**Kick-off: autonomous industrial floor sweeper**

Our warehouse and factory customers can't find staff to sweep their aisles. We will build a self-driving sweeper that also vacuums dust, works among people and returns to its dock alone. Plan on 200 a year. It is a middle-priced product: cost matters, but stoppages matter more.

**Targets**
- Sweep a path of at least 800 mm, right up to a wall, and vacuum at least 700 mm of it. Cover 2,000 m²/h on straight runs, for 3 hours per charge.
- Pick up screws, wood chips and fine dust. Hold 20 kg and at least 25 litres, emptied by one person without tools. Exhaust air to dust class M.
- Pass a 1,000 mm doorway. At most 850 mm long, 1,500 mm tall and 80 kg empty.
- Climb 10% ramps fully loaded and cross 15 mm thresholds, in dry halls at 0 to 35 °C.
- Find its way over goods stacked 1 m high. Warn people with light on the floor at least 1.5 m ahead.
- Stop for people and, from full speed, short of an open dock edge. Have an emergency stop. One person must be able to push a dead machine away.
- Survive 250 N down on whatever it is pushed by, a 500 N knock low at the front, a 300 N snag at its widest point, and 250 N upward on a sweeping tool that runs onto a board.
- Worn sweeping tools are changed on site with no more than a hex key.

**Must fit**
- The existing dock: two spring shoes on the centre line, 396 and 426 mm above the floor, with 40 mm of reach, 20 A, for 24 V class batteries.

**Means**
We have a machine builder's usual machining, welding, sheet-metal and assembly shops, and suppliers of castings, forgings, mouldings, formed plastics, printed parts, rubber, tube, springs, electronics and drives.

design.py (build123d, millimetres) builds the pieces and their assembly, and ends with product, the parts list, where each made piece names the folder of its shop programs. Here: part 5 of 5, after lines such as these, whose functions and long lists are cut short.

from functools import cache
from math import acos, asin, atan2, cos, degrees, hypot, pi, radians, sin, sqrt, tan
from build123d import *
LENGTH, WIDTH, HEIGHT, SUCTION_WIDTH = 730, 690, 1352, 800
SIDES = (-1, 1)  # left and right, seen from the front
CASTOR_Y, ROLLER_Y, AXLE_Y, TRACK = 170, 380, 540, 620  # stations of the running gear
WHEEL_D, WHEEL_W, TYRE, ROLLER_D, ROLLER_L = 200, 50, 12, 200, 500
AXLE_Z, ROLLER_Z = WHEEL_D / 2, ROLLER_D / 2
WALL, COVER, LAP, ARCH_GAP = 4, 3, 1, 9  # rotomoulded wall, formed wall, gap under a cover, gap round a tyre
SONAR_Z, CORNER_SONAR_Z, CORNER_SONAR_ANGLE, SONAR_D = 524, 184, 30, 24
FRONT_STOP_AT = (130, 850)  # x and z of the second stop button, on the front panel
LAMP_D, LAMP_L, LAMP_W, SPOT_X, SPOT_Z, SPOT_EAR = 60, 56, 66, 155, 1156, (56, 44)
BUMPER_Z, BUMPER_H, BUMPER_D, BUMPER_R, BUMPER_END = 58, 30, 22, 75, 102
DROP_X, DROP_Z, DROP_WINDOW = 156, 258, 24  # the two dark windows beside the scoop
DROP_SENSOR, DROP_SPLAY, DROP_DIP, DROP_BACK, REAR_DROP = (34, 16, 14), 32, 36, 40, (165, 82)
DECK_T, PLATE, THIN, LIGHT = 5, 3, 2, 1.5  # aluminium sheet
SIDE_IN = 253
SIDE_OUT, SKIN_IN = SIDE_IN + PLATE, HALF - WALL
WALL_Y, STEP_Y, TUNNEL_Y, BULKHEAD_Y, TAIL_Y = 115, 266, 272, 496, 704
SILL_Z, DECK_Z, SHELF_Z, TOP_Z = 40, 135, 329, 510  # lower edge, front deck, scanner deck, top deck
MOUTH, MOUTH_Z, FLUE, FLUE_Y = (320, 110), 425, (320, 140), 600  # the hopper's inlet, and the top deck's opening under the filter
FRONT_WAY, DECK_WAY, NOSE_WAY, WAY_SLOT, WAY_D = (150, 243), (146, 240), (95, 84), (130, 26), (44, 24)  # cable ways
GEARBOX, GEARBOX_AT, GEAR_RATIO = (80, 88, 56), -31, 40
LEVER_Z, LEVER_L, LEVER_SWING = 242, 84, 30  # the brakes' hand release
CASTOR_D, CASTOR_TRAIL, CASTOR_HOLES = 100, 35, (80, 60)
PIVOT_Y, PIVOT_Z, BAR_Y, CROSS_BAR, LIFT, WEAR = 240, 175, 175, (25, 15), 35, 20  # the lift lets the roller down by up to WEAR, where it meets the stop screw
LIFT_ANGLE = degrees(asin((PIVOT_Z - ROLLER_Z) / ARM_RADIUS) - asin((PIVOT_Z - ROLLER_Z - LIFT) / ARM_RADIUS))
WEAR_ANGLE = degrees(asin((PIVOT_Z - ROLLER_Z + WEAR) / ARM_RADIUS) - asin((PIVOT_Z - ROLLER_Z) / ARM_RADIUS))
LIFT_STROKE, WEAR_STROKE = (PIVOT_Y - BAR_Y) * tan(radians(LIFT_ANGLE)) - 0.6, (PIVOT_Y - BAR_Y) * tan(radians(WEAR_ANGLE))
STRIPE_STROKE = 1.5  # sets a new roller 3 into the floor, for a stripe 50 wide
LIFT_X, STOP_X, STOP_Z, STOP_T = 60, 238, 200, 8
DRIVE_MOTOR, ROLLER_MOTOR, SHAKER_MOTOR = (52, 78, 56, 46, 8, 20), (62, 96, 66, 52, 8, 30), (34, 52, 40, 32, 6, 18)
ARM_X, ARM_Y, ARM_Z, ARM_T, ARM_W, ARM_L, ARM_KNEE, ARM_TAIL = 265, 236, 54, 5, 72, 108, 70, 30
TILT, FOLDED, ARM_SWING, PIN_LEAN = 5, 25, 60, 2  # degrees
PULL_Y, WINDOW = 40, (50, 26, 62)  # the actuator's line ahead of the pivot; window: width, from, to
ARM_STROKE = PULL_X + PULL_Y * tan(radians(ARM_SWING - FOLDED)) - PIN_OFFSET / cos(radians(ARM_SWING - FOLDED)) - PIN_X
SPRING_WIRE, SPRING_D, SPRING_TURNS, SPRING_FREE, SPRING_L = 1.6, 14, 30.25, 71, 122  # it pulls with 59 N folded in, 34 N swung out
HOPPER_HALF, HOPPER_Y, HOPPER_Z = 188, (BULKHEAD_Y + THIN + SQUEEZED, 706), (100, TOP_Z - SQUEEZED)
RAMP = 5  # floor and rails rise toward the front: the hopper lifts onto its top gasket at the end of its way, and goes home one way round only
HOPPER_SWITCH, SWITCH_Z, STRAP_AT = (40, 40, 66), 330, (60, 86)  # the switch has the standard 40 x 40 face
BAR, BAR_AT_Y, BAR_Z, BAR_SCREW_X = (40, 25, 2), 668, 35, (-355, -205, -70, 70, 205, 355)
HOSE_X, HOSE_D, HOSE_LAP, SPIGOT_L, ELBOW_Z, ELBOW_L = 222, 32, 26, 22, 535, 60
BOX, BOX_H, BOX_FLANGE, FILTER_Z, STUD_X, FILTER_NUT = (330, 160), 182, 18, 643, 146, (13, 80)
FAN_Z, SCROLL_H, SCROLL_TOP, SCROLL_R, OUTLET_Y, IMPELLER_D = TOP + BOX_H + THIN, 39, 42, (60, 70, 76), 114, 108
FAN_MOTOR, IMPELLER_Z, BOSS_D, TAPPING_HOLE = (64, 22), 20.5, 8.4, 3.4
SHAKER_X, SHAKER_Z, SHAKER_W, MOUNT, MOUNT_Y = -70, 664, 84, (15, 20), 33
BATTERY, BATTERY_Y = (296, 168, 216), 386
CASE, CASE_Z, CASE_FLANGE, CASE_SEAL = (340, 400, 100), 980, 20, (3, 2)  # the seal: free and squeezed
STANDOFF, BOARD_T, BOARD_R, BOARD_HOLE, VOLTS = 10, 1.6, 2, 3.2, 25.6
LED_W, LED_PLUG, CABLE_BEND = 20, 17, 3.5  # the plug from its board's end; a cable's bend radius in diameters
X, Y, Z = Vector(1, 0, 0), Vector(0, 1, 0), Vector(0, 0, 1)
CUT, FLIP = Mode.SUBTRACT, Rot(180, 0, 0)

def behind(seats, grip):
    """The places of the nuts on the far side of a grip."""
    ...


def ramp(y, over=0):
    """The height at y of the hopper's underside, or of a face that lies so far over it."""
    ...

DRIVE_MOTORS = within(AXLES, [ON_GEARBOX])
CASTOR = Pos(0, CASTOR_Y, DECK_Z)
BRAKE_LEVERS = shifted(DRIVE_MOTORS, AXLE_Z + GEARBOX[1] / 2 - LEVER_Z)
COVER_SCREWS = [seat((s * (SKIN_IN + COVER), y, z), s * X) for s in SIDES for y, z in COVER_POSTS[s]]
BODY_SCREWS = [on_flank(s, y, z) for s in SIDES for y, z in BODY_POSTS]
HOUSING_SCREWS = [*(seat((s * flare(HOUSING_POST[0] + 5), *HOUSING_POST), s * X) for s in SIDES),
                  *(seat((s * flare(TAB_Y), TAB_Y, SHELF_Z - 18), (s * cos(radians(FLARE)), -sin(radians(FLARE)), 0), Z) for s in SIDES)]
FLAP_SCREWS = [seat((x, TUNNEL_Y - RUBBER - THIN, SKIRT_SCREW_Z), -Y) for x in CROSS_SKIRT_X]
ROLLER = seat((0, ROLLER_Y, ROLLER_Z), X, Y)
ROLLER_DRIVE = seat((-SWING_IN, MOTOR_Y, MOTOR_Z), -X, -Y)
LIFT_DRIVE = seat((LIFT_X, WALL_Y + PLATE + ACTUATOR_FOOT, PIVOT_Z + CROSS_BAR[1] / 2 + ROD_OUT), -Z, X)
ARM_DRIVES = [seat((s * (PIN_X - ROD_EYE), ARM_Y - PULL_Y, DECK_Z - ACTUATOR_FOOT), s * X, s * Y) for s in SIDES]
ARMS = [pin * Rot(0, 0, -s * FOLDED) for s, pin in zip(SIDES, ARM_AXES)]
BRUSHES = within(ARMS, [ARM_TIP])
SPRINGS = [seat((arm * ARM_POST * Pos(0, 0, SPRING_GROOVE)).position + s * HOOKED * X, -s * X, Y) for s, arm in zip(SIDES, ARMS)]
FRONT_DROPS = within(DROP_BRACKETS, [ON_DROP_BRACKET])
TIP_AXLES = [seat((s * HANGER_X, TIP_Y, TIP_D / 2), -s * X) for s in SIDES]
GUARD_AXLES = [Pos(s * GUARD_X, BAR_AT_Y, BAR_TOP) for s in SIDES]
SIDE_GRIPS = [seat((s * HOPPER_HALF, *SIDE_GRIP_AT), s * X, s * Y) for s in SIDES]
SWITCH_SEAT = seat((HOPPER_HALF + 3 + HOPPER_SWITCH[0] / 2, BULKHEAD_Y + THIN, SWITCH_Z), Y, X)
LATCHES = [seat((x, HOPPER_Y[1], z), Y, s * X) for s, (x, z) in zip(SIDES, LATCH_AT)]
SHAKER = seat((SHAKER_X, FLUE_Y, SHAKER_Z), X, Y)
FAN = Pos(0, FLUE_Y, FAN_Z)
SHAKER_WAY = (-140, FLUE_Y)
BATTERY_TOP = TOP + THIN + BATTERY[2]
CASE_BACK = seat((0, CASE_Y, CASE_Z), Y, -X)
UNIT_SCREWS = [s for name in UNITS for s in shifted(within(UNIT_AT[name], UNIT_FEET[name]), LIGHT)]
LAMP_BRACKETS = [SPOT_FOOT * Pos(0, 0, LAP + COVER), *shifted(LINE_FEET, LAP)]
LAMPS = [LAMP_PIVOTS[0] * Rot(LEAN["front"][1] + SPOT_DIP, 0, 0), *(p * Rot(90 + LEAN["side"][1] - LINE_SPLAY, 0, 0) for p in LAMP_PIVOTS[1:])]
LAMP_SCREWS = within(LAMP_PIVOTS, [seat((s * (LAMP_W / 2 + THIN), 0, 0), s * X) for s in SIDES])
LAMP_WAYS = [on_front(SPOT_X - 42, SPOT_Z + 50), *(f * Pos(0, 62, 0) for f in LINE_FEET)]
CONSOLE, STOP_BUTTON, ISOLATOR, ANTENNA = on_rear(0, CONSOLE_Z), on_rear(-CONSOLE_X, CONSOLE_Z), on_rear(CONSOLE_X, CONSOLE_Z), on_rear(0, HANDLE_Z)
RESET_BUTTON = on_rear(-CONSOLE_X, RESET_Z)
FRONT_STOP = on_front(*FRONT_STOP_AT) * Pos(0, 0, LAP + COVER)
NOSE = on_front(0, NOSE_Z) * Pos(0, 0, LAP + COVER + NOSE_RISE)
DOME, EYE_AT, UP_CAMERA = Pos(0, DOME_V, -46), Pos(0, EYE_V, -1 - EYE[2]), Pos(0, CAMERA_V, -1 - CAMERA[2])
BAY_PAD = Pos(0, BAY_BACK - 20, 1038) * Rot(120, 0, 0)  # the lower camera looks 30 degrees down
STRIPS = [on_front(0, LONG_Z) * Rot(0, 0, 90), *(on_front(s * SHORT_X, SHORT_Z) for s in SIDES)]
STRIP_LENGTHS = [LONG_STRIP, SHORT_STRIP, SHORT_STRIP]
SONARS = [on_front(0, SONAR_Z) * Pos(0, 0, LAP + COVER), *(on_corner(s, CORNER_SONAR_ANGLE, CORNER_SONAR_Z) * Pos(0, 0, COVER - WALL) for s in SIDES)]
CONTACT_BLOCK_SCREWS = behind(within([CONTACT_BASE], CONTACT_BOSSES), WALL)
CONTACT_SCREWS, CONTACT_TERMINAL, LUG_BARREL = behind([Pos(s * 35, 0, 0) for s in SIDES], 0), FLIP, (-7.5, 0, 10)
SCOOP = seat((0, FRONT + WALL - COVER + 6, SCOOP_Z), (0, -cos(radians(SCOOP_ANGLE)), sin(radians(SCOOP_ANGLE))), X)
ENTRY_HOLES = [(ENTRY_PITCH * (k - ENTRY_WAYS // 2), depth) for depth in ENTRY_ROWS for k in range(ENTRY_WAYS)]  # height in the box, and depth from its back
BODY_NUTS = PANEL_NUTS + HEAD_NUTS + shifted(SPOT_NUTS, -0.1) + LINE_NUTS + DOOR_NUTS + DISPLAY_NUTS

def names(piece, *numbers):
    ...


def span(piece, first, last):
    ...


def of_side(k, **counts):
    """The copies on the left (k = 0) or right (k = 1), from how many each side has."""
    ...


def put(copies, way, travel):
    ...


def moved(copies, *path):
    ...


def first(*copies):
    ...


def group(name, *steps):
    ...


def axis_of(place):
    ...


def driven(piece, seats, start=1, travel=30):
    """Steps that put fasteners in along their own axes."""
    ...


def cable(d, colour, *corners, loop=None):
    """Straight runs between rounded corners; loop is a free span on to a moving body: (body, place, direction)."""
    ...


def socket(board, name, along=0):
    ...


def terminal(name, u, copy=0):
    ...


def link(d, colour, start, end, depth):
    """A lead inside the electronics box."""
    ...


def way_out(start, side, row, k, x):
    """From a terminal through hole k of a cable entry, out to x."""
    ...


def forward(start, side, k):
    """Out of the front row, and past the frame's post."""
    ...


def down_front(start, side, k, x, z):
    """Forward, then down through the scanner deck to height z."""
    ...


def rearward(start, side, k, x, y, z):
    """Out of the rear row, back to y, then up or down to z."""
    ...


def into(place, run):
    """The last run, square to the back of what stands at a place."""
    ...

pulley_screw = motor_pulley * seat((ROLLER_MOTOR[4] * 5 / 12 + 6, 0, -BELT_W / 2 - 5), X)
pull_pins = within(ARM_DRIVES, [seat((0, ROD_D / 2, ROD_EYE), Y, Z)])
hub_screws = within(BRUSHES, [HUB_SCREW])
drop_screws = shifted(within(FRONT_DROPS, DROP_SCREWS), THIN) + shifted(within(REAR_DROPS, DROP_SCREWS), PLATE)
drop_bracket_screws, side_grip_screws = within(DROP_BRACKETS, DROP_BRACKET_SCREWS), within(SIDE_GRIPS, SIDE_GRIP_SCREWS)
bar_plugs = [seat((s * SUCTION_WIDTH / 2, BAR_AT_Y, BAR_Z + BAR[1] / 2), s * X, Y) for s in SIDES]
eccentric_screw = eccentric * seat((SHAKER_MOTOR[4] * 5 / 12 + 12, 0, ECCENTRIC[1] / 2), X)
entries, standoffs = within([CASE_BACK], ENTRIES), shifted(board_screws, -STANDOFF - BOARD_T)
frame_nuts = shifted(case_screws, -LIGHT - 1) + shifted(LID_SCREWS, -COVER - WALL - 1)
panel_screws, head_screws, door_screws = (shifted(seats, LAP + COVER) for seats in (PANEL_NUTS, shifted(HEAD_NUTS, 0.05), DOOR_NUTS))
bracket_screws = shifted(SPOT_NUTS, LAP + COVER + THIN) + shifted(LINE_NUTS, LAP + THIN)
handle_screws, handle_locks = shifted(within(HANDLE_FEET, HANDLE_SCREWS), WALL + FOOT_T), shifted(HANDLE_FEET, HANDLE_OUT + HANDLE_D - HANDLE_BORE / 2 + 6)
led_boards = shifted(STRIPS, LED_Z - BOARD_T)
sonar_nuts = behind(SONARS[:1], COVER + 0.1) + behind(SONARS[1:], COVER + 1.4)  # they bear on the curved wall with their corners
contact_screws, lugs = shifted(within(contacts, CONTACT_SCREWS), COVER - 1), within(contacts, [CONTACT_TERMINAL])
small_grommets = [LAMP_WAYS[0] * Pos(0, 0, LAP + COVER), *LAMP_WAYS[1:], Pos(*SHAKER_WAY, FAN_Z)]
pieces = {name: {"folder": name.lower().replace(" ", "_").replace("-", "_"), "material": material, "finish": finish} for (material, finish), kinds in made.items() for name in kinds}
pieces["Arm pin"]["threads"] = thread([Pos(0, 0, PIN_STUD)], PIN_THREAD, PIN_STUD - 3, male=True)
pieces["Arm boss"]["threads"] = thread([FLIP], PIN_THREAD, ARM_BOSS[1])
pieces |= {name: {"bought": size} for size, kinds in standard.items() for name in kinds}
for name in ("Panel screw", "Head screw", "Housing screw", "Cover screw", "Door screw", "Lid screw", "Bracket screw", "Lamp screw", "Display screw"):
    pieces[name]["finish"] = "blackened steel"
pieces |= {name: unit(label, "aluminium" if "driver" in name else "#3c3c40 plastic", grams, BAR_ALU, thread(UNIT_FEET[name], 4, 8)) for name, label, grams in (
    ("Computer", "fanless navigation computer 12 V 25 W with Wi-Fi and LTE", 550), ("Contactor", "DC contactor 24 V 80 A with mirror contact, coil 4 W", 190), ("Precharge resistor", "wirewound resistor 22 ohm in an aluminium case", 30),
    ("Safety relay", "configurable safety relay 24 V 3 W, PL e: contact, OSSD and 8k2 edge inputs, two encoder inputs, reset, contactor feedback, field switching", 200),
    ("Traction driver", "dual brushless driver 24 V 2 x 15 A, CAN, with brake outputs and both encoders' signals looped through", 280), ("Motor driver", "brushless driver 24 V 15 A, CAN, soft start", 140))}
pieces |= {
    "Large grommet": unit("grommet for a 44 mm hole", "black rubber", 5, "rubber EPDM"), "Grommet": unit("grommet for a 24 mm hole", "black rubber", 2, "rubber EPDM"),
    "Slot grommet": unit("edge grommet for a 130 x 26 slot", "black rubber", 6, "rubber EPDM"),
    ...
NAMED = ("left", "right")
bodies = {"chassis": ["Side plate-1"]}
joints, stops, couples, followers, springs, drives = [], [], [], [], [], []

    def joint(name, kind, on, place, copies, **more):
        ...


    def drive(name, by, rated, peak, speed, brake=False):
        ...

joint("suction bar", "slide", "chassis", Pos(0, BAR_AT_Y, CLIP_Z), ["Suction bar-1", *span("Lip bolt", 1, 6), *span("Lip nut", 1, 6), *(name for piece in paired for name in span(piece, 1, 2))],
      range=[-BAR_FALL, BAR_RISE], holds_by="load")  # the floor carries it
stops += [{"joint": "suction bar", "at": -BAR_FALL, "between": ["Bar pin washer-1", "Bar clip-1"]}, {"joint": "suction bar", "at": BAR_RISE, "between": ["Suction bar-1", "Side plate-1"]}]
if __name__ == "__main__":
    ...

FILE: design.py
    for k, (s, side) in enumerate(zip(SIDES, NAMED)):
        wheel, arm, puller, brush = f"{side} wheel", f"{side} arm", f"{side} arm actuator", f"{side} brush"
        joint(wheel, "hinge", "chassis", Pos(s * TRACK / 2, AXLE_Y, AXLE_Z), of_side(k, Wheel_shaft=1, Wheel_bearing_inner_ring=2, Bearing_spacer=1, Wheel_key=2, Wheel_rim=1, Tyre=1, Shaft_washer=2, Shaft_screw=2, Gearbox_output=1), axis=X)
        joint(f"{wheel} motor", "hinge", "chassis", DRIVE_MOTORS[k], of_side(k, Drive_rotor=1, Gearbox_input=1))
        couples.append({"follows": f"{wheel} motor", "drive": wheel, "ratio": GEAR_RATIO * s, "between": of_side(k, Gearbox_input=1, Gearbox_output=1), "unit": True})
        drive(wheel, of_side(k, Drive_stator=1, Drive_rotor=1), 10, 20, 450, brake=True)  # 0.32 N m x 40 x 0.8; 0.8 m/s. The brake's 10 N m hold a 20% slope, and don't rear the robot
        joint(f"{side} brake release", "hinge", "chassis", BRAKE_LEVERS[k], of_side(k, Brake_lever=1), axis=s * Z, range=[0, LEVER_SWING], holds_by=of_side(k, Brake=1, Brake_lever=1))
        joint(puller, "slide", "chassis", ARM_DRIVES[k], of_side(k, Arm_rod=1), range=[0, ARM_STROKE])
        joint(f"{side} pull pin", "hinge", puller, pull_pins[k], of_side(k, Pull_pin=1, Pin_clip=1))
        drive(puller, of_side(k, Arm_actuator=1, Arm_rod=1), 300, 400, 10, brake=True)
        joint(arm, "hinge", "chassis", ARMS[k], of_side(k, Side_arm=1, Arm_hub=1, Spring_post=1, Gearmotor=1, Gearmotor_screw=4) + names("Bush", 3 + 2 * k, 4 + 2 * k), axis=s * axis_of(ARMS[k]), range=[0, ARM_SWING])
        followers.append({"joint": arm, "between": of_side(k, Side_arm=1, Pull_pin=1), "toward": 1})
        stops.append({"joint": arm, "at": 0, "between": of_side(k, Gearmotor=1, Buffer=1)})
        springs.append({"copy": f"Arm spring-{k + 1}", "from": [arm, list(SPRINGS[k].position)], "to": ["chassis", list((SPRINGS[k] * Pos(0, 0, SPRING_L)).position)]})
        joint(brush, "hinge", arm, BRUSHES[k], of_side(k, Gearmotor_shaft=1, Brush_hub=1, Hub_set_screw=1, Side_brush=1), axis=-s * axis_of(BRUSHES[k]))
        drive(brush, of_side(k, Gearmotor=1, Gearmotor_shaft=1), 2, 3.4, 600)  # the peak is at its bridge's 2.9 A
        joint(f"{side} guard roller", "hinge", "suction bar", GUARD_AXLES[k], of_side(k, Guard_roller=1))
        joint(f"{side} anti-tip roller", "hinge", "suction bar", TIP_AXLES[k], names("Anti-tip roller", k + 1))
    joint("castor swivel", "hinge", "chassis", CASTOR, ["Castor fork-1"])
    joint("castor wheel", "hinge", "castor swivel", Pos(0, CASTOR_Y + CASTOR_TRAIL, CASTOR_D / 2), ["Castor wheel-1"], axis=X)
    # The swing frame rests on the lift's rod and can ride up from it. The controller lets it down until the roller's motor draws the current of a 50 mm stripe, which takes up the wear:
    # only a worn roller comes down to the stop screw
    joint("lift actuator", "slide", "chassis", LIFT_DRIVE, ["Lift rod-1"], range=[-WEAR_STROKE, LIFT_STROKE])
    drive("lift actuator", ["Lift actuator-1", "Lift rod-1"], 300, 400, 10, brake=True)
    joint("roller lift", "hinge", "chassis", Pos(0, PIVOT_Y, PIVOT_Z), ["Drive arm-1", "Idler arm-1", "Idler plate-1", "Thumb screw-1", *span("Idler dowel", 1, 2), "Cross bar-1", "Roller stator-1", "Belt-1", *span("Cross bar screw", 1, 4), *span("Bush", 1, 2), *span("Roller housing", 1, 2),
          *span("Roller housing screw", 1, 6), *span("Roller bearing outer ring", 1, 2), *span("Roller motor screw", 1, 4)], axis=X, range=[-WEAR_ANGLE, LIFT_ANGLE])
    followers.append({"joint": "roller lift", "between": ["Cross bar-1", "Lift rod-1"], "toward": -1})
    stops.append({"joint": "roller lift", "at": -WEAR_ANGLE, "between": ["Cross bar-1", "Stop screw-1"]})
    joint("roller", "hinge", "roller lift", ROLLER, ["Roller shaft-1", "Roller key-1", "Roller pulley-1", "Pulley washer-1", "Pulley screw-1", *span("Roller bearing inner ring", 1, 2), "String guard-1", "Idler hub-1",
          *span("Roller shell", 1, 2)], axis=-X)
    joint("roller motor", "hinge", "roller lift", ROLLER_DRIVE, ["Roller rotor-1", "Motor pulley-1", "Pulley set screw-1"])
    couples.append({"follows": "roller motor", "drive": "roller", "between": ["Motor pulley-1", "Roller pulley-1"], "belt": "Belt-1"})
    drive("roller", ["Roller stator-1", "Roller rotor-1"], 2.2, 3.7, 4500)  # 0.57 N m x 4 x 0.96, and the peak at its driver's 15 A; 750 rpm
    joint("fan", "hinge", "chassis", FAN, ["Impeller-1"])
    drive("fan", ["Fan scroll-1", "Impeller-1"], 0.12, 0.24, 72000)
    joint("shaker", "hinge", "chassis", SHAKER, ["Shaker rotor-1", "Eccentric-1", "Eccentric screw-1"])
    drive("shaker", ["Shaker stator-1", "Shaker rotor-1"], 0.045, 0.15, 18000)
    # Each latch's lock nut presses a wave washer, 1.3 high when free, to 0.6; the washer is drawn flat
    for n, latch in enumerate(("upper latch", "lower latch"), 1):
        joint(latch, "hinge", "chassis", LATCHES[n - 1], [f"Latch-{n}"], range=[0, 90], holds_by=[f"Wave washer-{n}", f"Latch-{n}"])
        stops += [{"joint": latch, "at": angle, "between": [f"Latch-{n}", f"Latch peg-{n}"]} for angle in (0, 90)]
    hopper_way = Y.rotate(Axis.X, -RAMP)
    joint("hopper", "slide", "chassis", Pos(0, FLUE_Y, ramp(FLUE_Y)), ["Hopper-1", "Hopper back-1", "Hopper partition-1", "Hopper grip-1", *span("Grip nut", 1, 2), *span("Grip screw", 1, 2), *span("Side grip", 1, 2),
          *span("Side grip screw", 1, 4), *span("Side grip nut", 1, 4)], axis=hopper_way, range=[0, 230], comes_out=True, after={"upper latch": 90, "lower latch": 90})

    def join(kind, *pairs):
        return [[a, b, kind] for many, b in pairs for a in ([many] if isinstance(many, str) else many)]

    plates = ["Side plate-1", "Hatch side plate-1"]
    joins = [
        # TIG welds
        *join("weld", *((plates, f"{piece}-1") for piece in ("Tunnel", "Bulkhead", "Front deck", "Front wall", "Top deck", "Rear beam")), (["Tunnel-1", "Bulkhead-1", "Battery tray-1"], "Top deck-1"), (["Tunnel-1", "Front wall-1"], "Front deck-1"),
              (span("Hopper rail", 1, 2), "Bulkhead-1"), (span("Hopper rail", 1, 2), "Rear beam-1"), *((of_side(k, Cover_post=5, Body_post=2), plates[k]) for k in (0, 1)), ("Stop tab-1", plates[1]),
              (span("Arm boss", 1, 2), "Front deck-1"), (["Hopper-1", "Hopper partition-1"], "Hopper back-1"), ("Hopper partition-1", "Hopper-1"),
              (span("Hose spigot", 1, 2) + span("Bar hanger", 1, 2) + span("Bar pin", 1, 2), "Suction bar-1"), (["Filter box half-1", "Filter plate-1"], "Filter box half-2"), (["Filter box half-1", "Shaker stand-1"], "Filter plate-1"),
              *(([f"Elbow leg-{n + 1}", *span("Filter box half", 1, 2)], f"Elbow leg-{n}") for n in (1, 3)), ("Box rim-1", "Electronics box-1"),
              *((of_side(k, Frame_foot=1, Frame_rail=1) + span("Frame rung", 1, 2), f"Frame post-{k + 1}") for k in (0, 1)), *((f"Arm hub-{n}", f"Side arm-{n}") for n in (1, 2))),

        # Self-clinching nuts, studs and standoffs press the sheet into an undercut, which isn't drawn
        *join("press", (span("Clinch nut M5", 1, 4), "Front wall-1"), (span("Clinch nut M5", 5, 6), "Scanner deck-1"), (span("Clinch nut M5", 7, 8) + span("Skirt nut", 1, 5), "Tunnel-1"), ([*span("Skirt nut", 6, 10), "Clinch nut M5-9"], "Bulkhead-1"),
              (span("Clinch nut M6", 1, 2) + span("Skirt nut", 11, 14), plates[0]), (span("Clinch nut M6", 3, 4) + span("Clinch nut M5", 10, 12), plates[1]), (span("Skirt nut", 15, 18), "Roller door-1"),
              (span("Grip nut", 1, 2) + span("Side grip nut", 1, 4), "Hopper back-1"), *((of_side(k, Drop_bracket_nut=2), f"Drop bracket-{k + 1}") for k in (0, 1)), (span("Idler dowel", 1, 2), "Idler arm-1"),
              ([*span("Clinch nut M6", 5, 6), *span("Filter box nut", 1, 6), "Latch peg-1"], "Top deck-1"), ("Latch peg-2", "Rear beam-1"),
              (span("Filter box nut", 7, 8), "Filter box half-1"), (span("Filter box nut", 9, 10), "Filter box half-2"), (span("Filter stud", 1, 2), "Filter plate-1"),
              (span("Fuse nut", 1, 2), "Battery strap-1"), (span("Box lid nut", 1, 8), "Box rim-1"), (span("Standoff", 1, 12), "Electronics box-1"),
              ("Bush-1", "Drive arm-1"), ("Bush-2", "Idler arm-1"), (span("Bush", 3, 4), "Arm hub-1"), (span("Bush", 5, 6), "Arm hub-2"),
              *((of_side(k, Wheel_bearing_outer_ring=2, Lip_seal=1), f"Hub housing-{k + 1}") for k in (0, 1)), *((of_side(k, Wheel_bearing_inner_ring=2), f"Wheel shaft-{k + 1}") for k in (0, 1)),
              *((f"Roller bearing outer ring-{n}", f"Roller housing-{n}") for n in (1, 2)), ("Roller bearing inner ring-1", "Roller shaft-1"), ("Roller bearing inner ring-2", "Idler hub-1"),
              (span("Bar plug", 1, 2), "Suction bar-1"), (span("Handle grip", 1, 2), "Handle bar-1")),
        # Grommets and entry plates snap in with a lip behind the sheet, which isn't drawn
        *join("press", (span("Large grommet", 1, 2) + ["Grommet-1"], "Front deck-1"), (span("Slot grommet", 1, 2), "Scanner deck-1"), (span("Cable entry", 1, 2), "Electronics box-1"),
              ("Small grommet-1", "Sensor head-1"), (span("Small grommet", 2, 3), "Body-1"), ("Small grommet-4", "Fan plate-1")),
        # A hose is pushed over its spigot and its elbow
        *join("press", *(([f"Hose spigot-{n}", f"Elbow leg-{2 * n}"], f"Hose-{n}") for n in (1, 2))),
        *join("clamp", *((of_side(k, Hose_clip=1), f"Hose-{k + 1}") for k in (0, 1))),
        *join("snap", *((f"{catch}-{n}", f"{held}-{n}") for catch, held in (("Pin clip", "Pull pin"), ("Side brush", "Brush hub")) for n in (1, 2))),
        # Rivet nuts bulge behind the wall as they are set, which isn't drawn
        *join("crimp", (span("Body rivet nut", 1, len(BODY_NUTS)), "Body-1"), (span("Guard nut", 1, 2), "Suction bar-1"), (names("Frame rivet nut", 1, 3), "Frame rung-1"), (names("Frame rivet nut", 2, 4), "Frame rung-2"),
              (span("Frame rivet nut", 5, 6), "Frame rail-1"), (span("Frame rivet nut", 7, 8), "Frame rail-2")),
        *join("glue", ("Mouth gasket-1", "Bulkhead-1"), ("Flue gasket-1", "Top deck-1"), ("Filter gasket-1", "Filter-1"), (span("End seal", 1, 2) + span("Nozzle liner", 1, 2), "Suction bar-1"), ("Strap pad-1", "Battery strap-1"), ("Bumper edge-1", "Bumper plate-1"),
              ("Type plate-1", "Lower housing-1"), ("Sensor cradle-1", "Sensor head-1"), (["Camera bay-1", "Long tray-1", *span("Short tray", 1, 2)], "Front panel-1"), ("Long diffuser-1", "Long tray-1"),
              *((f"Short diffuser-{n}", f"Short tray-{n}") for n in (1, 2))),
        *join("glue", *((of_side(k, Shaft_screw=2), f"Wheel shaft-{k + 1}") for k in (0, 1)), *((of_side(k, Hub_set_screw=1), f"Brush hub-{k + 1}") for k in (0, 1)),
              *((f"{screw_of}-{n}", f"{nut_of}-{n}") for screw_of, nut_of in (("Arm screw", "Arm pin"), ("Guard axle", "Guard nut"), ("Anti-tip axle", "Anti-tip nut"), ("Bar pin screw", "Bar pin")) for n in (1, 2)),
              ("Pulley screw-1", "Roller shaft-1"), ("Pulley set screw-1", "Motor pulley-1"), ("Eccentric screw-1", "Eccentric-1"), (span("Shaker screw", 1, 4), "Shaker stator-1"),
              *((names("Mount screw", n, n + 2), f"Rubber mount-{n}") for n in (1, 2))),
    ]

    def side_steps(k):
        """A side's traction unit, built on the bench and bolted in."""
        n, out = k + 1, SIDES[k] * X
        bearings = [[f"Wheel bearing outer ring-{m}", f"Wheel bearing inner ring-{m}"] for m in (2 * k + 1, 2 * k + 2)]
        return [
            group(f"drive {n}", first(*of_side(k, Gearbox=1, Gearbox_output=1, Gearbox_input=1)), put(of_side(k, Drive_stator=1, Drive_rotor=1, Brake=1, Brake_lever=1, Encoder=1), Z, 40), put(of_side(k, Drive_motor_screw=4), Z, 150)),
            moved(f"@drive {n}", 80 * Z, -80 * out, 260 * Y), put(f"Bar clip-{n}", out, 40), put(of_side(k, Clip_sleeve=2), out, 40), put(of_side(k, Clip_washer=2), out, 40), put(of_side(k, Bar_bolt=2), out, 40),
            group(f"hub {n}", first(f"Hub housing-{n}"), put(bearings[0], -out, 30), put(f"Bearing spacer-{n}", out, 40), put(bearings[1], out, 40), put(f"Lip seal-{n}", out, 20), put(f"Wheel shaft-{n}", out, 110), put(of_side(k, Wheel_key=2), Z, 50)),
            put(f"@hub {n}", out, 100), put(of_side(k, Hub_bolt=4), out, 70), moved(f"Shaft washer-{2 * k + 1}", -8 * out, -110 * Z), put(f"Shaft screw-{2 * k + 1}", -out, 30),
            put(of_side(k, Wheel_rim=1, Tyre=1), out, 60), put(f"Shaft washer-{2 * k + 2}", out, 20), put(f"Shaft screw-{2 * k + 2}", out, 30)]

    def bearing_steps(k):
        """A roller bearing, pressed into its housing and screwed to its plate."""
        n, out = k + 1, SIDES[k] * X
        return [group(f"bearing {n}", first(f"Roller housing-{n}"), put(of_side(k, Roller_bearing_outer_ring=1, Roller_bearing_inner_ring=1), -out, 20)), put(f"@bearing {n}", out, 20), put(of_side(k, Roller_housing_screw=3), out, 20)]

    def swing_steps(k):
        n, out, arm = k + 1, SIDES[k] * X, ("Drive arm-1", "Idler arm-1")[k]
        fitted = [put(span("Idler dowel", 1, 2), out, 20)] if k else [
            *bearing_steps(0), put(["Roller stator-1", "Roller rotor-1"], X, 40), put(span("Roller motor screw", 1, 4), out, 20), put("Motor pulley-1", out, 40), *driven("Pulley set screw", [pulley_screw])]
        return [
            group(f"swing arm {n}", first(arm), put(f"Bush-{n}", out, 20), *fitted, put(f"Pivot screw-{n}", out, 50), put(f"Pivot washer-{n}", -out, 20)),
            put(f"@swing arm {n}", out, 150), moved(f"Pivot nut-{n}", -110 * out, 400 * Z), put(of_side(k, Cross_bar_screw=2), out, 40)]

    def brush_steps(k):
        n, down, up = k + 1, -axis_of(BRUSHES[k]), axis_of(ARMS[k])
        return [
            group(f"puller {n}", first(*of_side(k, Arm_actuator=1, Arm_rod=1)), put(f"Pull pin-{n}", Z, 40), put(f"Pin clip-{n}", -SIDES[k] * X, 8)),
            put(f"@puller {n}", -Z, 120), put(span("Actuator screw", 3 + 2 * k, 4 + 2 * k), Z, 20), put(f"Buffer-{n}", -Z, 120), put(f"Buffer screw-{n}", Z, 20),
            group(f"arm pin {n}", first(f"Arm pin-{n}"), put(f"Arm pin nut-{n}", up, 40)), put(f"@arm pin {n}", -up, 130), put(f"Spring post-{n + 2}", -Y, 10),
            group(f"side arm {n}", first(f"Side arm-{n}"), put(f"Arm hub-{n}", up, 20), put(f"Spring post-{n}", up, 20), put(f"Bush-{3 + 2 * k}", -up, 20), put(f"Bush-{4 + 2 * k}", up, 20), put(of_side(k, Gearmotor=1, Gearmotor_shaft=1), -down, 40),
                  put(of_side(k, Gearmotor_screw=4), down, 40), put(f"Brush hub-{n}", down, 30), *driven("Hub set screw", hub_screws[k:n], n)),
            put(f"@side arm {n}", -up, 130), put(f"Arm washer-{n}", -up, 30), put(f"Arm screw-{n}", -up, 40), moved(f"Arm spring-{n}", 20 * Z, 160 * SIDES[k] * X)]

    def strip_steps(k):
        kind, n, out = ("Long", "Short", "Short")[k], max(k, 1), axis_of(STRIPS[k])
        return [group(f"strip {k + 1}", first(f"{kind} tray-{n}"), put(f"{kind} diffuser-{n}", out, 20), put(f"{kind} LED board-{n}", -out, 20), put(span("LED board screw", 2 * k + 1, 2 * k + 2), -out, 20)), put(f"@strip {k + 1}", -out, 60)]

    nose, rear = axis_of(NOSE), axis_of(CONSOLE)
    order = [
        # Chassis: nuts are pressed into the flat parts, which are then welded in a jig
        group("left plate", first(plates[0]), put(span("Clinch nut M6", 1, 2) + span("Skirt nut", 11, 14), X, 10), put(of_side(0, Cover_post=5, Body_post=2), -X, 10)),
        group("right plate", first(plates[1]), put(span("Clinch nut M6", 3, 4) + span("Clinch nut M5", 10, 12) + ["Stop tab-1"], -X, 10), put(of_side(1, Cover_post=5, Body_post=2), X, 10)),
        group("tunnel", first("Tunnel-1"), put(span("Skirt nut", 1, 5) + span("Clinch nut M5", 7, 8), Y, 10)),
        group("bulkhead", first("Bulkhead-1"), put([*span("Skirt nut", 6, 10), "Clinch nut M5-9"], -Y, 10)),
        group("front deck", first("Front deck-1"), put(span("Arm boss", 1, 2), -Z, 20)),
        group("top deck", first("Top deck-1"), put(span("Clinch nut M6", 5, 6) + span("Filter box nut", 1, 6), -Z, 30), put("Latch peg-1", -Y, 20), put("Battery tray-1", Z, 40)),
        group("rear beam", first("Rear beam-1"), put("Latch peg-2", -Y, 20)),
        group("front wall", first("Front wall-1"), put(span("Clinch nut M5", 1, 4), -Z, 10)),
        first("@left plate"), put("@tunnel", X, 30), put("@right plate", X, 30), put("@bulkhead", Z, 480), put("@top deck", Z, 60), put("@front deck", -Y, 240), put("@front wall", -Y, 60), put("@rear beam", Y, 60), put(span("Hopper rail", 1, 2), hopper_way, 240),
        put(span("Large grommet", 1, 2) + ["Grommet-1"], Z, 20), put("Mouth gasket-1", Y, 240), put("Flue gasket-1", -Z, 20),
        put("Front flap-1", -Z, 70), put("Cross strip-1", -Z, 70), *driven("Skirt screw", FLAP_SCREWS, travel=14),
        # Running gear
        put(["Castor plate-1", "Castor fork-1", "Castor wheel-1"], -Z, 140), moved(span("Castor bolt", 1, 4), 30 * Z, 25 * Y, 400 * Z), put(span("Castor nut", 1, 4), -Z, 12),
        *side_steps(0), *side_steps(1), *brush_steps(0), *brush_steps(1), put("Hopper switch-1", Y, 240), moved(span("Hopper switch screw", 1, 2), -20 * Y, -360 * Z),
        group("roller", first("Roller shaft-1"), put("Roller shell-2", Y, 30), put("String guard-1", -X, 50)),
        put("@roller", -Z, 220), put("Cross bar-1", X, 560), *swing_steps(0), *swing_steps(1),
        moved("Roller key-1", 6 * Z, -40 * X), put("Roller pulley-1", -X, 40), put("Pulley washer-1", -X, 20), put("Pulley screw-1", -X, 30),
        {"put": ["Belt-1"], "in_place": "wound"},  # it is slipped over the pulleys with the motor slid back in its slots
        put("Stop nut-1", Z, 140), put("Stop screw-1", Z, 160),
        # The second shell, the door and the idler go in from the right, as at a change of the brush
        put("Roller shell-1", X, 600),
        group("roller door", first("Roller door-1"), put(span("Skirt nut", 15, 18), -X, 10), put("Side skirt-2", X, 20), put("Side strip-1", X, 20), put(span("Skirt screw", 15, 18), X, 20)),
        {**moved("@roller door", -70 * Y.rotate(Axis.Z, 20), 150 * X), "turn": {"at": [SIDE_OUT, BULKHEAD_Y - 2, 0], "axis": list(Z), "angle": 20}}, put(span("Thumb screw", 2, 4), X, 20),
        group("idler", first("Idler plate-1"), *bearing_steps(1), put("Idler hub-1", -X, 30)), put("@idler", X, 60), put("Thumb screw-1", X, 20),
        moved(["Lift actuator-1", "Lift rod-1"], 30 * Y, 200 * Z), put(span("Actuator screw", 1, 2), -Y, 30), put("Safety scanner-1", -Y, 80), moved(span("Scanner screw", 1, 2), 45 * Y, 300 * Z),
        # Skirts, bumper and suction bar
        put("Rear skirt-1", -Z, 70), put("Cross strip-2", -Z, 70), put("Side skirt-1", -Z, 70), moved("Belt guard-1", 8 * Y, -170 * Z),
        put(span("Skirt screw", 6, 10), Y, 14), put(span("Skirt screw", 11, 13), -X, 60), put("Skirt screw-14", -X, 14),
        put("Earth strap-1", Y, 20), put("Earth screw-1", Y, 20),
        put(span("Bumper hanger", 1, 4), -Z, 140), put(span("Hanger screw", 1, 4), Z, 30),
        group("bumper", first("Bumper plate-1"), put("Bumper edge-1", -Y, 120)), put("@bumper", -Y, 120), put(span("Hanger screw", 5, 8), -Z, 50),
        put(span("Drop sensor", 3, 4), Y, 30), put(span("Drop sensor screw", 5, 8), -Y, 20),
        group("suction bar", first("Suction bar-1"), put(span("Hose spigot", 1, 2) + span("Bar hanger", 1, 2) + span("Bar pin", 1, 2), Z, 40), put(span("Guard nut", 1, 2), Z, 30), *driven("Bar plug", bar_plugs), put(span("End seal", 1, 2), -Z, 20), put(span("Nozzle liner", 1, 2), -Z, 40),
              put("Suction lip-1", -Y, 20), put("Lip strip-1", -Y, 20), put("Suction lip-2", -Z, 70), put("Lip strip-2", -Z, 70), put(span("Lip bolt", 1, 6), -Y, 70), put(span("Lip nut", 1, 6), Y, 20), *(step for piece in ("washer", "roller", "axle") for step in driven(f"Anti-tip {piece}", TIP_AXLES, travel=50)), *driven("Anti-tip nut", behind(TIP_AXLES, 0))),
        put("@suction bar", -Z, 150), put(span("Bar pin washer", 1, 2), Z, 20), put(span("Bar pin screw", 1, 2), Z, 30),
        # Filter and fan
        group("filter plate", first("Filter plate-1"), put(span("Filter stud", 1, 2), Z, 30), put("Shaker stand-1", Z, 20)),
        group("box half 1", first("Filter box half-1"), put(span("Filter box nut", 7, 8), -Z, 10)), group("box half 2", first("Filter box half-2"), put(span("Filter box nut", 9, 10), -Z, 10)),
        group("fan", first("Fan scroll-1", "Impeller-1"), put("Fan plate-1", -Z, 20), put(span("Scroll screw", 1, 4), -Z, 20), put("Small grommet-4", Z, 20)),
        *(group(f"elbow {k + 1}", first(f"Elbow leg-{2 * k + 1}"), put(f"Elbow leg-{2 * k + 2}", -Z, 40)) for k in (0, 1)),
        group("shaker", first("Shaker bracket-1"), put(["Shaker stator-1", "Shaker rotor-1"], -X, 30), put(span("Shaker screw", 1, 4), X, 20), put("Eccentric-1", X, 30), *driven("Eccentric screw", [eccentric_screw], travel=20),
              put(span("Rubber mount", 1, 2), X, 20), put(span("Mount screw", 1, 2), -X, 60)),
        group("filter box", first("@filter plate"), put("@box half 1", Y, 100), put("@elbow 1", -Y, 40), put("@elbow 2", -Y, 40), put("@box half 2", -Y, 100), put("@shaker", -Z, 200), put(span("Mount screw", 3, 4), X, 20)),
        put("@filter box", Z, 60), put(span("Filter box screw", 1, 6), Z, 200), put("@fan", Z, 30), put(span("Filter box screw", 7, 10), Z, 30),
        moved(span("Hose clip", 1, 2), -60 * Z, 140 * Y),
        {"put": span("Hose", 1, 2), "in_place": "threaded"},  # each is bent and pushed over its spigot and its elbow
        group("filter", first("Filter-1"), put("Filter gasket-1", Z, 10)), moved("@filter", -150 * Z, 260 * Y), moved(span("Filter nut", 1, 2), -160 * Z, 160 * Y),
        group("hopper back", first("Hopper back-1"), put(span("Grip nut", 1, 2), -Y, 10), *driven("Side grip nut", behind(side_grip_screws, 0), travel=10), put("Hopper partition-1", -Y, 200)),
        group("hopper", first("Hopper-1"), put("@hopper back", Y, 210), put("Hopper grip-1", Y, 20), put(span("Grip screw", 1, 2), Y, 40), *driven("Side grip", SIDE_GRIPS), *driven("Side grip screw", side_grip_screws)),
        put("@hopper", hopper_way, 240),
        put(span("Latch", 1, 2), Y, 30), put(span("Wave washer", 1, 2), Y, 30), moved("Latch nut-1", -3 * Y, 35 * Z, 80 * Y), moved("Latch nut-2", -1 * Y, -14 * Z, -20 * X, -70 * Z), put(span("Latch screw", 1, 2), Y, 40),
        # Battery, frame and electronics
        put("Battery-1", Z, 60), group("strap", first("Battery strap-1"), put(["Strap pad-1", *span("Fuse nut", 1, 2)], -Z, 230), put("Main fuse-1", Z, 20), put(span("Fuse screw", 1, 2), Z, 30)),
        put("@strap", Z, 240), put(span("Strap screw", 1, 2), Z, 260),
        group("box rim", first("Box rim-1"), put(span("Box lid nut", 1, 8), -Y, 10)),
        group("electronics", first("Electronics box-1"), put("@box rim", Y, 20), put(span("Standoff", 1, 12), -Y, 110), *driven("Cable entry", entries),
              put(["Computer-1", *span("Contactor", 1, 2), "Precharge resistor-1", "Safety relay-1", "Traction driver-1", *span("Motor driver", 1, 2)], Y, 110), put(span("Unit screw", 1, len(UNIT_SCREWS)), -Y, 20), put(["Controller board-1", "Distribution board-1"], Y, 110), put(span("Board screw", 1, 12), Y, 110)),
        group("frame", first("Frame post-1"), put(span("Frame rung", 1, 2), X, 20), put("Frame post-2", X, 20), put(span("Frame foot", 1, 2), -Z, 20), put(span("Frame rail", 1, 2), Z, 20), *driven("Frame rivet nut", frame_nuts)),
        put("@frame", Z, 280), *(moved(of_side(k, Foot_bolt=2), 40 * Z, 200 * s * X) for k, s in enumerate(SIDES)), moved(span("Foot nut", 1, 4), -30 * Z, -360 * Y),
        moved("@electronics", 20 * Y, 60 * Z, 400 * Y), put(span("Box screw", 1, 4), Y, 120), moved("Box gasket-1", -12 * Z, 30 * Y),
        # Covers
        *(group(f"drop sensor {k + 1}", first(f"Drop bracket-{k + 1}"), put(of_side(k, Drop_bracket_nut=2), -Z, 10), put(f"Drop sensor-{k + 1}", -axis_of(drop_screws[2 * k]), 20),
                put(of_side(k, Drop_sensor_screw=2), axis_of(drop_screws[2 * k]), 20)) for k in (0, 1)),
        group("scanner deck", first("Scanner deck-1"), *driven("Clinch nut M5", behind(HOUSING_SCREWS[2:], 0), 5, 10), put(span("Slot grommet", 1, 2), Z, 20),
              put(["@drop sensor 1", "@drop sensor 2"], -Z, 20), put(span("Drop bracket screw", 1, 4), Z, 20)), moved("@scanner deck", 34 * Z, -260 * Y), put(span("Deck screw", 1, 4), Z, 40),
        group("cradle", first("Sensor cradle-1"), put(["Dome lidar-1", "Colour camera-1", "Depth camera-1"], nose, 60), put(span("Sensor screw", 1, 6), -nose, 40)),
        group("head", first("Sensor head-1"), put("@cradle", Y, 120), *driven("Small grommet", small_grommets[:1])),
        group("bay", first("Camera bay-1"), moved("Depth camera-2", 4 * axis_of(BAY_PAD), -100 * Y), put(span("Sensor screw", 7, 8), -axis_of(BAY_PAD), 60)),
        group("panel", first("Front panel-1"), put("@bay", Y, 60), *strip_steps(0), *strip_steps(1), *strip_steps(2), put("Sonar-1", -Y, 40), put("Sonar nut-1", Y, 40),
              put(["Stop button-2", "Stop mushroom-2"], axis_of(FRONT_STOP), 60), put("Switch nut-4", -axis_of(FRONT_STOP), 50)),
        group("contacts", first("Contact block-1"), put(span("Charging contact", 1, 2), -Y, 20), put(span("Contact screw", 1, 4) + span("Lug", 1, 2), Y, 20), put(span("Lug screw", 1, 2), Y, 20)),
        group("handle", first("Handle bar-1"), put("Handle bracket-1", -X, 200), put("Handle bracket-2", X, 200)),
        group("body", first("Body-1"), *driven("Body rivet nut", BODY_NUTS), put("@contacts", -Y, 20), *driven("Contact block screw", CONTACT_BLOCK_SCREWS), *driven("Small grommet", small_grommets[1:3], 2),
              put("Antenna-1", rear, 30), put("Antenna nut-1", -rear, 30), put("@handle", rear, 30), put(span("Handle plate", 1, 2), -rear, 30), *driven("Handle screw", handle_screws), *driven("Handle set screw", handle_locks), put("Handle grip-1", -X, 130), put("Handle grip-2", X, 130),
              put(["Stop button-1", "Stop mushroom-1"], rear, 60), put(["Isolator-1", "Isolator key-1"], rear, 60), put(["Reset button-1", "Reset cap-1"], rear, 60), put(span("Switch nut", 1, 3), -rear, 50),
              put("Display-1", rear, 40), put(span("Display screw", 1, 4), rear, 30)),
        put("@body", Z, 980), *driven("Body sleeve", BODY_SCREWS), *driven("Body washer", BODY_SCREWS), *driven("Body screw", BODY_SCREWS), put("Top lid-1", Z, 20), put(span("Lid screw", 1, 4), Z, 50),
        put("@panel", -Y, 130), *driven("Panel screw", panel_screws), put("@head", nose, 100), *driven("Head screw", head_screws),
        *(put(name, axis_of(place), 30) for name, place in zip(("Spot bracket-1", "Line bracket-1", "Line bracket-2"), LAMP_BRACKETS)), *driven("Bracket screw", bracket_screws),
        *(put([f"{kind} lamp-{n}", f"{kind} lens-{n}"], axis_of(place), 80) for kind, n, place in zip(("Spot", "Line", "Line"), (1, 1, 2), LAMP_BRACKETS)), *driven("Lamp screw", LAMP_SCREWS, travel=16),
        group("housing", first("Lower housing-1"), *driven("Sonar", SONARS[1:], 2), *driven("Sonar nut", sonar_nuts[1:], 2), put("Type plate-1", axis_of(SCOOP), 30)), put("@housing", -Y, 280), *driven("Housing screw", HOUSING_SCREWS),
        put("Left cover-1", -X, 150), put("Right cover-1", X, 150), *driven("Cover screw", COVER_SCREWS),
        # With all leads plugged in, the box's lid goes in through the service door, under its hook, and swings shut
        {**put("Box lid-1", -Z.rotate(Axis.X, 40), 760), "turn": {"at": list((CASE_BACK * Pos(0, CASE[1] / 2 + CASE_FLANGE, CASE[2] + CASE_SEAL[1] + LIGHT)).position), "axis": list(X), "angle": 40}},
        put(span("Box lid screw", 1, 8), Y, 300), put("Rear door-1", Y, 20), *driven("Door screw", door_screws),
        put(span("Guard roller", 1, 2), Z, 30), put(span("Guard axle", 1, 2), Z, 50),
        *(put(f"Side brush-{k + 1}", -axis_of(BRUSHES[k]), 14) for k in (0, 1)),
    ]

    # Rails
    #   25.6 V: battery, 50 A fuse and isolator to the distribution board; the dock's contacts feed it with 20 A through a 25 A fuse and an ideal diode, so they stay dead
    #   25.6 V switched, 40 A: through two contactors in series; the first closes 0.3 s early and charges the drivers through 22 ohm that bridge the second.
    #       The safety relay drops both on a stop button, a drop sensor, the bumper, the hopper's switch or the scanner, and the brakes close. It closes them again only if both mirror
    #       contacts have shown them open and, but for the scanner, after the reset button. It switches the scanner's field by speed, down to none at the dock's 0.07 m/s
    #       traction driver 20 A, roller driver 15 A, fan driver 15 A, the controller's bridges 10 A
    #   25.6 V standing: safety relay, hopper switch and scanner 2 A, controller and lamps 3 A
    #   12 V, 3.5 A from the distribution board: computer, dome lidar and display; 5 V, 2 A beside it: cameras, 1.4 A
    #   5 V, 1 A on the controller: sonars and drop sensors
    # Drivers and inputs; each item has a cable of its own below
    #   drive motors, brakes and encoders: traction driver; roller motor with its Hall sensors, fan: a motor driver each, all on CAN
    #   side brushes, shaker, three actuators: bridges on the controller, limited to 2.9 A, the actuators' to 0.85 A; lamps and light strips: its transistors
    #   sonars, drop sensors, battery's CAN: controller; scanner, dome lidar, cameras, display, antenna: computer
    #   stop buttons, reset button, drop sensors' contacts in series by way of the controller, bumper edge, hopper switch, scanner's safety outputs and field inputs, mirror contacts, both encoders by way of the traction driver: safety relay, which reports to the computer
    # Earth: hopper, filter and hoses conduct to the chassis, and the drag strap leads their static to the floor
    # Each lead ends in a keyed plug and is tied to the frame or chassis along its way; plugs and ties are left off
    def control(name):
        return socket("Controller", name)

    def power(name, along=0):
        return socket("Distribution", name, along)

    pole_y, pole_z, outside = BATTERY_Y + 30, BATTERY_TOP + 7, SIDE_OUT + 20
    lead_z = lambda k: CASE_Z + ENTRY_HOLES[k][0]
    cables = [
        # Battery, 6 mm2, and dock, 4 mm2
        cable(7, "red", (-91, pole_y, pole_z), (-72, pole_y, pole_z), (-56, pole_y, pole_z + 10), (-38, pole_y, pole_z + 10)),
        cable(7, "red", (38, pole_y, pole_z + 12), (70, pole_y, pole_z + 12), (70, 500, pole_z + 12), (230, 500, pole_z + 12), (230, 500, 1110), *into(ISOLATOR * Pos(5, 0, -44), 50)),
        cable(7, "red", *rearward(power("battery", 4), 1, 6, 200, 484, 1100), *into(ISOLATOR * Pos(-5, 0, -44), 62)),
        cable(7, "black", *rearward(power("battery", -4), 1, 5, 200, 484, pole_z), (145, pole_y, pole_z), (109, pole_y, pole_z)),
        cable(5, "grey", *rearward(control("battery bus"), 1, 7, 214, 470, pole_z + 24), (160, BATTERY_Y - 10, pole_z + 24), (100, BATTERY_Y - 10, pole_z + 24), (100, BATTERY_Y - 10, pole_z + 1)),
        *(cable(5, colour, *forward(power("charger") + 2.5 * s * X, -1, k), (LUG_BARREL[0], 166 - 6 * s, lead_z(k)), *into(lug * Pos(*LUG_BARREL) * FLIP, 125 - 6 * s))
          for s, k, colour, lug in zip(SIDES, (6, 7), ("black", "red"), lugs)),
        # Inside the electronics box
        link(6, "red", power("contactor", 4), terminal("Contactor", 16), 70), link(6, "red", terminal("Contactor", -16), terminal("Contactor", -16, 1), 66), link(6, "red", terminal("Contactor", 16, 1), power("contactor", -4), 80),
        link(4, "blue", terminal("Safety relay", 14), terminal("Contactor", -2), 62), link(4, "blue", terminal("Safety relay", 18), terminal("Contactor", 2, 1), 92),  # each with its coil and its mirror contact
        link(2, "red", terminal("Precharge resistor", 4), terminal("Contactor", -10, 1), 50), link(2, "red", terminal("Precharge resistor", -4), terminal("Contactor", 10, 1), 54),
        link(7, "orange", power("traction"), terminal("Traction driver", -40), 58), link(6, "orange", power("roller"), terminal("Motor driver", 20), 54), link(6, "orange", power("fan"), terminal("Motor driver", -20, 1), 54),
        link(6, "orange", power("motor supply"), control("motor supply"), 88), link(4, "black", power("logic supply"), control("logic supply"), 52), link(4, "black", power("safety relay"), terminal("Safety relay", 8), 60),
        link(5, "black", power("computer"), terminal("Computer", 62), 62), link(3, "grey", control("computer"), terminal("Computer", -68), 56), link(3, "grey", control("drive bus"), terminal("Motor driver", -28, 1), 92),
        link(3, "grey", terminal("Motor driver", 28, 1), terminal("Motor driver", -28), 42), link(3, "grey", terminal("Motor driver", 28), terminal("Traction driver", -60), 42), link(3, "grey", terminal("Safety relay", -18), terminal("Computer", 50), 92),
        link(3, "green", terminal("Traction driver", 36), terminal("Safety relay", 5) - 4 * Z, 74),  # the wheels' speeds, which choose the scanner's field
        link(3, "yellow", control("drop contacts"), terminal("Safety relay", -1) + 3 * Z, 56),
        # Roller, lift, fan and shaker
        cable(7, "orange", *down_front(terminal("Motor driver", 0), -1, 0, 96, SHELF_Z - 4), loop=("roller lift", (ROLLER_DRIVE * Pos(0, 0, -ROLLER_MOTOR[1])).position - 20 * Z, -X)),
        cable(5, "black", *down_front(control("lift"), 1, 0, 100, SHELF_Z - 24), (100, BAR_Y - 15, SHELF_Z - 24), (LIFT_X + 19, BAR_Y - 15, SHELF_Z - 24)),
        cable(6, "orange", *rearward(terminal("Motor driver", 10, 1), 1, 4, 244, FLUE_Y, FAN_Z + SCROLL_TOP + 10), (FAN_MOTOR[0] / 2, FLUE_Y, FAN_Z + SCROLL_TOP + 10)),
        cable(3, "black", *rearward(control("shaker"), -1, 5, 200, FLUE_Y, FAN_Z + 50), (*SHAKER_WAY, FAN_Z + 50), (*SHAKER_WAY, SHAKER_Z - 10), (SHAKER_X - SHAKER_MOTOR[1], FLUE_Y, SHAKER_Z - 10)),
        # Scanner and bumper
        *(cable(5, colour, *down_front(start, s, 5, 124, SHELF_Z - 43), (s * 124, WALL_Y + 45, SHELF_Z - 43), (s * 102, WALL_Y + 15, SHELF_Z - 43), (s * 102, WALL_Y - 25, SHELF_Z - 43), (s * 25, WALL_Y - 25, SHELF_Z - 38))
          for s, colour, start in zip(SIDES, ("green", "yellow"), (terminal("Computer", 40), terminal("Safety relay", 2)))),
        cable(4, "yellow", *down_front(terminal("Safety relay", -4), 1, 6, 132, 230), (132, WALL_Y - 10, 230), (NOSE_WAY[0] - 5, NOSE_WAY[1], 230), (NOSE_WAY[0] - 5, NOSE_WAY[1], 100),
              (NOSE_WAY[0] - 30, NOSE_WAY[1], BUMPER_Z + 5), (NOSE_WAY[0] - 30, BUMPER_D + 2, BUMPER_Z + 5)),
        # Head, panel and console
        cable(5, "green", *forward(terminal("Computer", 20), -1, 12), *into(NOSE * DOME, 60)),
        cable(4, "black", *forward(terminal("Computer", 0), -1, 11), *into(NOSE * UP_CAMERA, 60)),
        cable(4, "black", *forward(terminal("Computer", -56), 1, 11), *into(NOSE * EYE_AT, 60)),
        cable(4, "black", *forward(terminal("Computer", -16), -1, 10), *into(BAY_PAD, 80)),
        cable(3, "grey", *forward(control("front sonar"), 1, 7), (0, 150, lead_z(7)), (0, 150, SONAR_Z), (SONARS[0] * Pos(0, 0, -26)).position),
        *(cable(1.6, colour, *(Vector(c) + Vector(1, 0.8, 1) * apart for c in (*forward(control(name), s, k), *into(board * Pos(length / 2 - LED_PLUG, 0, -2), 40))))
          for name, s, k, board, length in zip(("long strip", "left strip", "right strip"), (1, -1, 1), (8, 8, 9), led_boards, STRIP_LENGTHS) for colour, apart in (("red", 0.8), ("black", -0.8))),
        cable(4, "black", *forward(control("spot"), 1, 12), (LAMP_WAYS[0] * Pos(0, 0, -40)).position, (LAMP_WAYS[0] * Pos(0, 0, 30)).position, (LAMPS[0] * Pos(-LAMP_D / 2 + 3, 0, 6 - LAMP_L / 2)).position),
        cable(5, "black", *rearward(terminal("Computer", -32), -1, 10, 200, 500, 1130), *into(CONSOLE * Pos(0, 0, LAP - 28), 50)),
        cable(3, "black", *rearward(terminal("Computer", 30), -1, 11, 210, 560, 1040), *into(ANTENNA * Pos(0, 0, -16), 40)),
        cable(5, "yellow", *rearward(terminal("Safety relay", -12), -1, 9, 222, 520, 1130), *into(STOP_BUTTON * Pos(0, 0, -44), 50)),
        cable(4, "blue", *rearward(terminal("Safety relay", -8), -1, 12, 200, 470, 1180), *into(RESET_BUTTON * Pos(0, 0, -44), 50)),
        cable(4, "yellow", *way_out(terminal("Safety relay", 11) - 4 * Z, 1, 1, 9, 216), (216, 230, lead_z(9)), (216, 230, FRONT_STOP_AT[1]), *into(FRONT_STOP * Pos(0, 0, -44), 50)),
        cable(4, "yellow", *rearward(terminal("Safety relay", -15), 1, 8, SIDE_OUT + 8, BULKHEAD_Y + 21, SWITCH_Z), (SWITCH_SEAT.position.X + HOPPER_SWITCH[0] / 2, BULKHEAD_Y + 21, SWITCH_Z)),
    ]
    for k, (s, side) in enumerate(zip(SIDES, NAMED)):
        motor_x, motor_z, sonar, way = SIDE_OUT + GEARBOX_AT, AXLE_Z + GEARBOX[1] / 2 + DRIVE_MOTOR[1], SONARS[k + 1] * Pos(0, 0, -26), LAMP_WAYS[k + 1]
        cables += [
            # Motor, brake and encoder, through the side plate's window
            *(cable(d, colour, *rearward(terminal("Traction driver", -s * u), s, hole, outside, AXLE_Y + y, motor_z + z), (s * (motor_x + sqrt(r ** 2 - y ** 2)), AXLE_Y + y, motor_z + z))
              for d, colour, u, hole, y, z, r in ((7, "orange", 26, 0, -13, -7, 26), (4, "black", 16, 1, 10, 28, 26), (4, "green", 6, 2, 0, 43, 22))),
            cable(4, "black", *down_front(control(f"{side} brush"), s, 1, 152, DECK_Z - 16), (s * (ARM_X - 43), ARM_Y - 14, DECK_Z - 16), (s * (ARM_X + 1), ARM_Y - 18, DECK_Z - 16), (s * (ARM_X + 2), ARM_Y - 36, DECK_Z - 16),
                  loop=(f"{side} arm", (BRUSHES[k] * Pos(0, 28, 52)).position, -Plane(BRUSHES[k]).y_dir)),
            cable(5, "black", *down_front(control(f"{side} arm"), s, 2, 141, DECK_Z - 40), (s * 111, FRONT_WAY[1] + 4, DECK_Z - 60), (s * 111, ARM_Y - PULL_Y + 19, DECK_Z - 60)),
            cable(3, "grey", *down_front(control(f"{side} sonar"), s, 3, 116, 200), (s * 116, WALL_Y + 28, 200), (s * 180, WALL_Y + 28, 200), *into(sonar, 40)),
            cable(3, "grey", *down_front(control(f"{side} front drop"), s, 4, 109, DROP_Z + 14), (s * 109, WALL_Y + 10, DROP_Z + 14), FRONT_DROPS[k].position),
            cable(3, "grey", *rearward(control(f"{side} rear drop"), s, 3, outside, AXLE_Y + 52, 340), (s * (SIDE_IN - 7), AXLE_Y + 52, 340), (s * (SIDE_IN - 7), TAIL_Y - 8, 300),
                  *((s * (HOPPER_HALF + 12), TAIL_Y + 8, z) for z in (220, REAR_DROP[1] - 7)), (s * (REAR_DROP[0] + DROP_SENSOR[0] / 2), TAIL_Y + 8, REAR_DROP[1] - 7)),
            cable(4, "black", *forward(control(f"{side} line"), s, 9 + k), (way * Pos(0, 0, -40)).position, (way * Pos(0, 0, 42)).position, (LAMPS[k + 1] * Pos(0, 0, -LAMP_L / 2)).position),
        ]

    at_work = {"left arm actuator": ARM_STROKE, "right arm actuator": ARM_STROKE}

    product = {
        "name": "Autonomous industrial sweeper-vacuum", "yearly": 200,
        "pieces": pieces, "bodies": bodies, "joins": joins, "joints": joints, "stops": stops, "couples": couples, "followers": followers, "springs": springs, "drives": drives, "cables": cables, "order": order,
        "slings": [[hose, "chassis", "suction bar"] for hose in span("Hose", 1, 2)],
        "rolls": {"along": [0, -1, 0], "wheels": [["left wheel", "Tyre-1"], ["right wheel", "Tyre-2"], ["castor wheel", "Castor wheel-1"],
                                                  ["left anti-tip roller", "Anti-tip roller-1"], ["right anti-tip roller", "Anti-tip roller-2"]]},
        "tools": [{"on": "Hopper-1", "at": [0, FLUE_Y, 250], "payload_kg": 20}],
        "carries": [{"on": ["Hopper-1"], "newtons": 200}],
        "show": [{"move": {"lift actuator": LIFT_STROKE}, "seconds": 0.6}, {"light": True, "seconds": 0.3}, {"move": {**at_work, "lift actuator": -STRIPE_STROKE}, "seconds": 1.2},
                 {"move": {"roll": 700, "roller": 2160, "left brush": 1080, "right brush": 1080, "fan": 3600}, "seconds": 3, "steady": True},
                 {"move": {"left arm actuator": 0, "right arm actuator": 0, "lift actuator": LIFT_STROKE, "shaker": 1440}, "seconds": 1.2}],
        "spec": {"size": [None, LENGTH, HEIGHT], "grams": 74000, "volts": VOLTS, "watts": 390, "run_hours": 3,
                 # A push down on the handle, a kick at the bumper, a guard roller caught at full traction, a side brush that rides up on a board, and the wheels' peak torque
                 "loads": [{"on": "Handle bar-1", "newtons": 250, "way": [0, 0, -1]}, {"on": "Bumper plate-1", "newtons": 500, "way": [0, 1, 0]}, {"on": "Guard roller-2", "newtons": 300, "way": [0, 1, 0]},
                           {"on": "Brush hub-2", "newtons": 250, "way": [0, 0, 1]}, {"joint": "right wheel", "newton_metres": 20}],
                 # Air: from the tunnel through the hopper up to the filter's pleats; from the suction bar into the hopper; and from behind the pleats through the fan
                 "flows": [{"of": "air", "in": [0, ROLLER_Y + 60, ROLLER_D + 60], "out": [0, FLUE_Y, TOP_Z - 20], "bore": 10},
                           {"of": "air", "in": [HOSE_X - 50, BAR_AT_Y, BAR_Z + BAR[1] / 2], "out": [0, FLUE_Y + 60, MOUTH_Z], "bore": 12},
                           {"of": "air", "in": [40, FLUE_Y, FILTER_Z + 20], "out": [42, FLUE_Y + OUTLET_Y - 16, FAN_Z + SCROLL_H / 2], "bore": 10}]},
    }
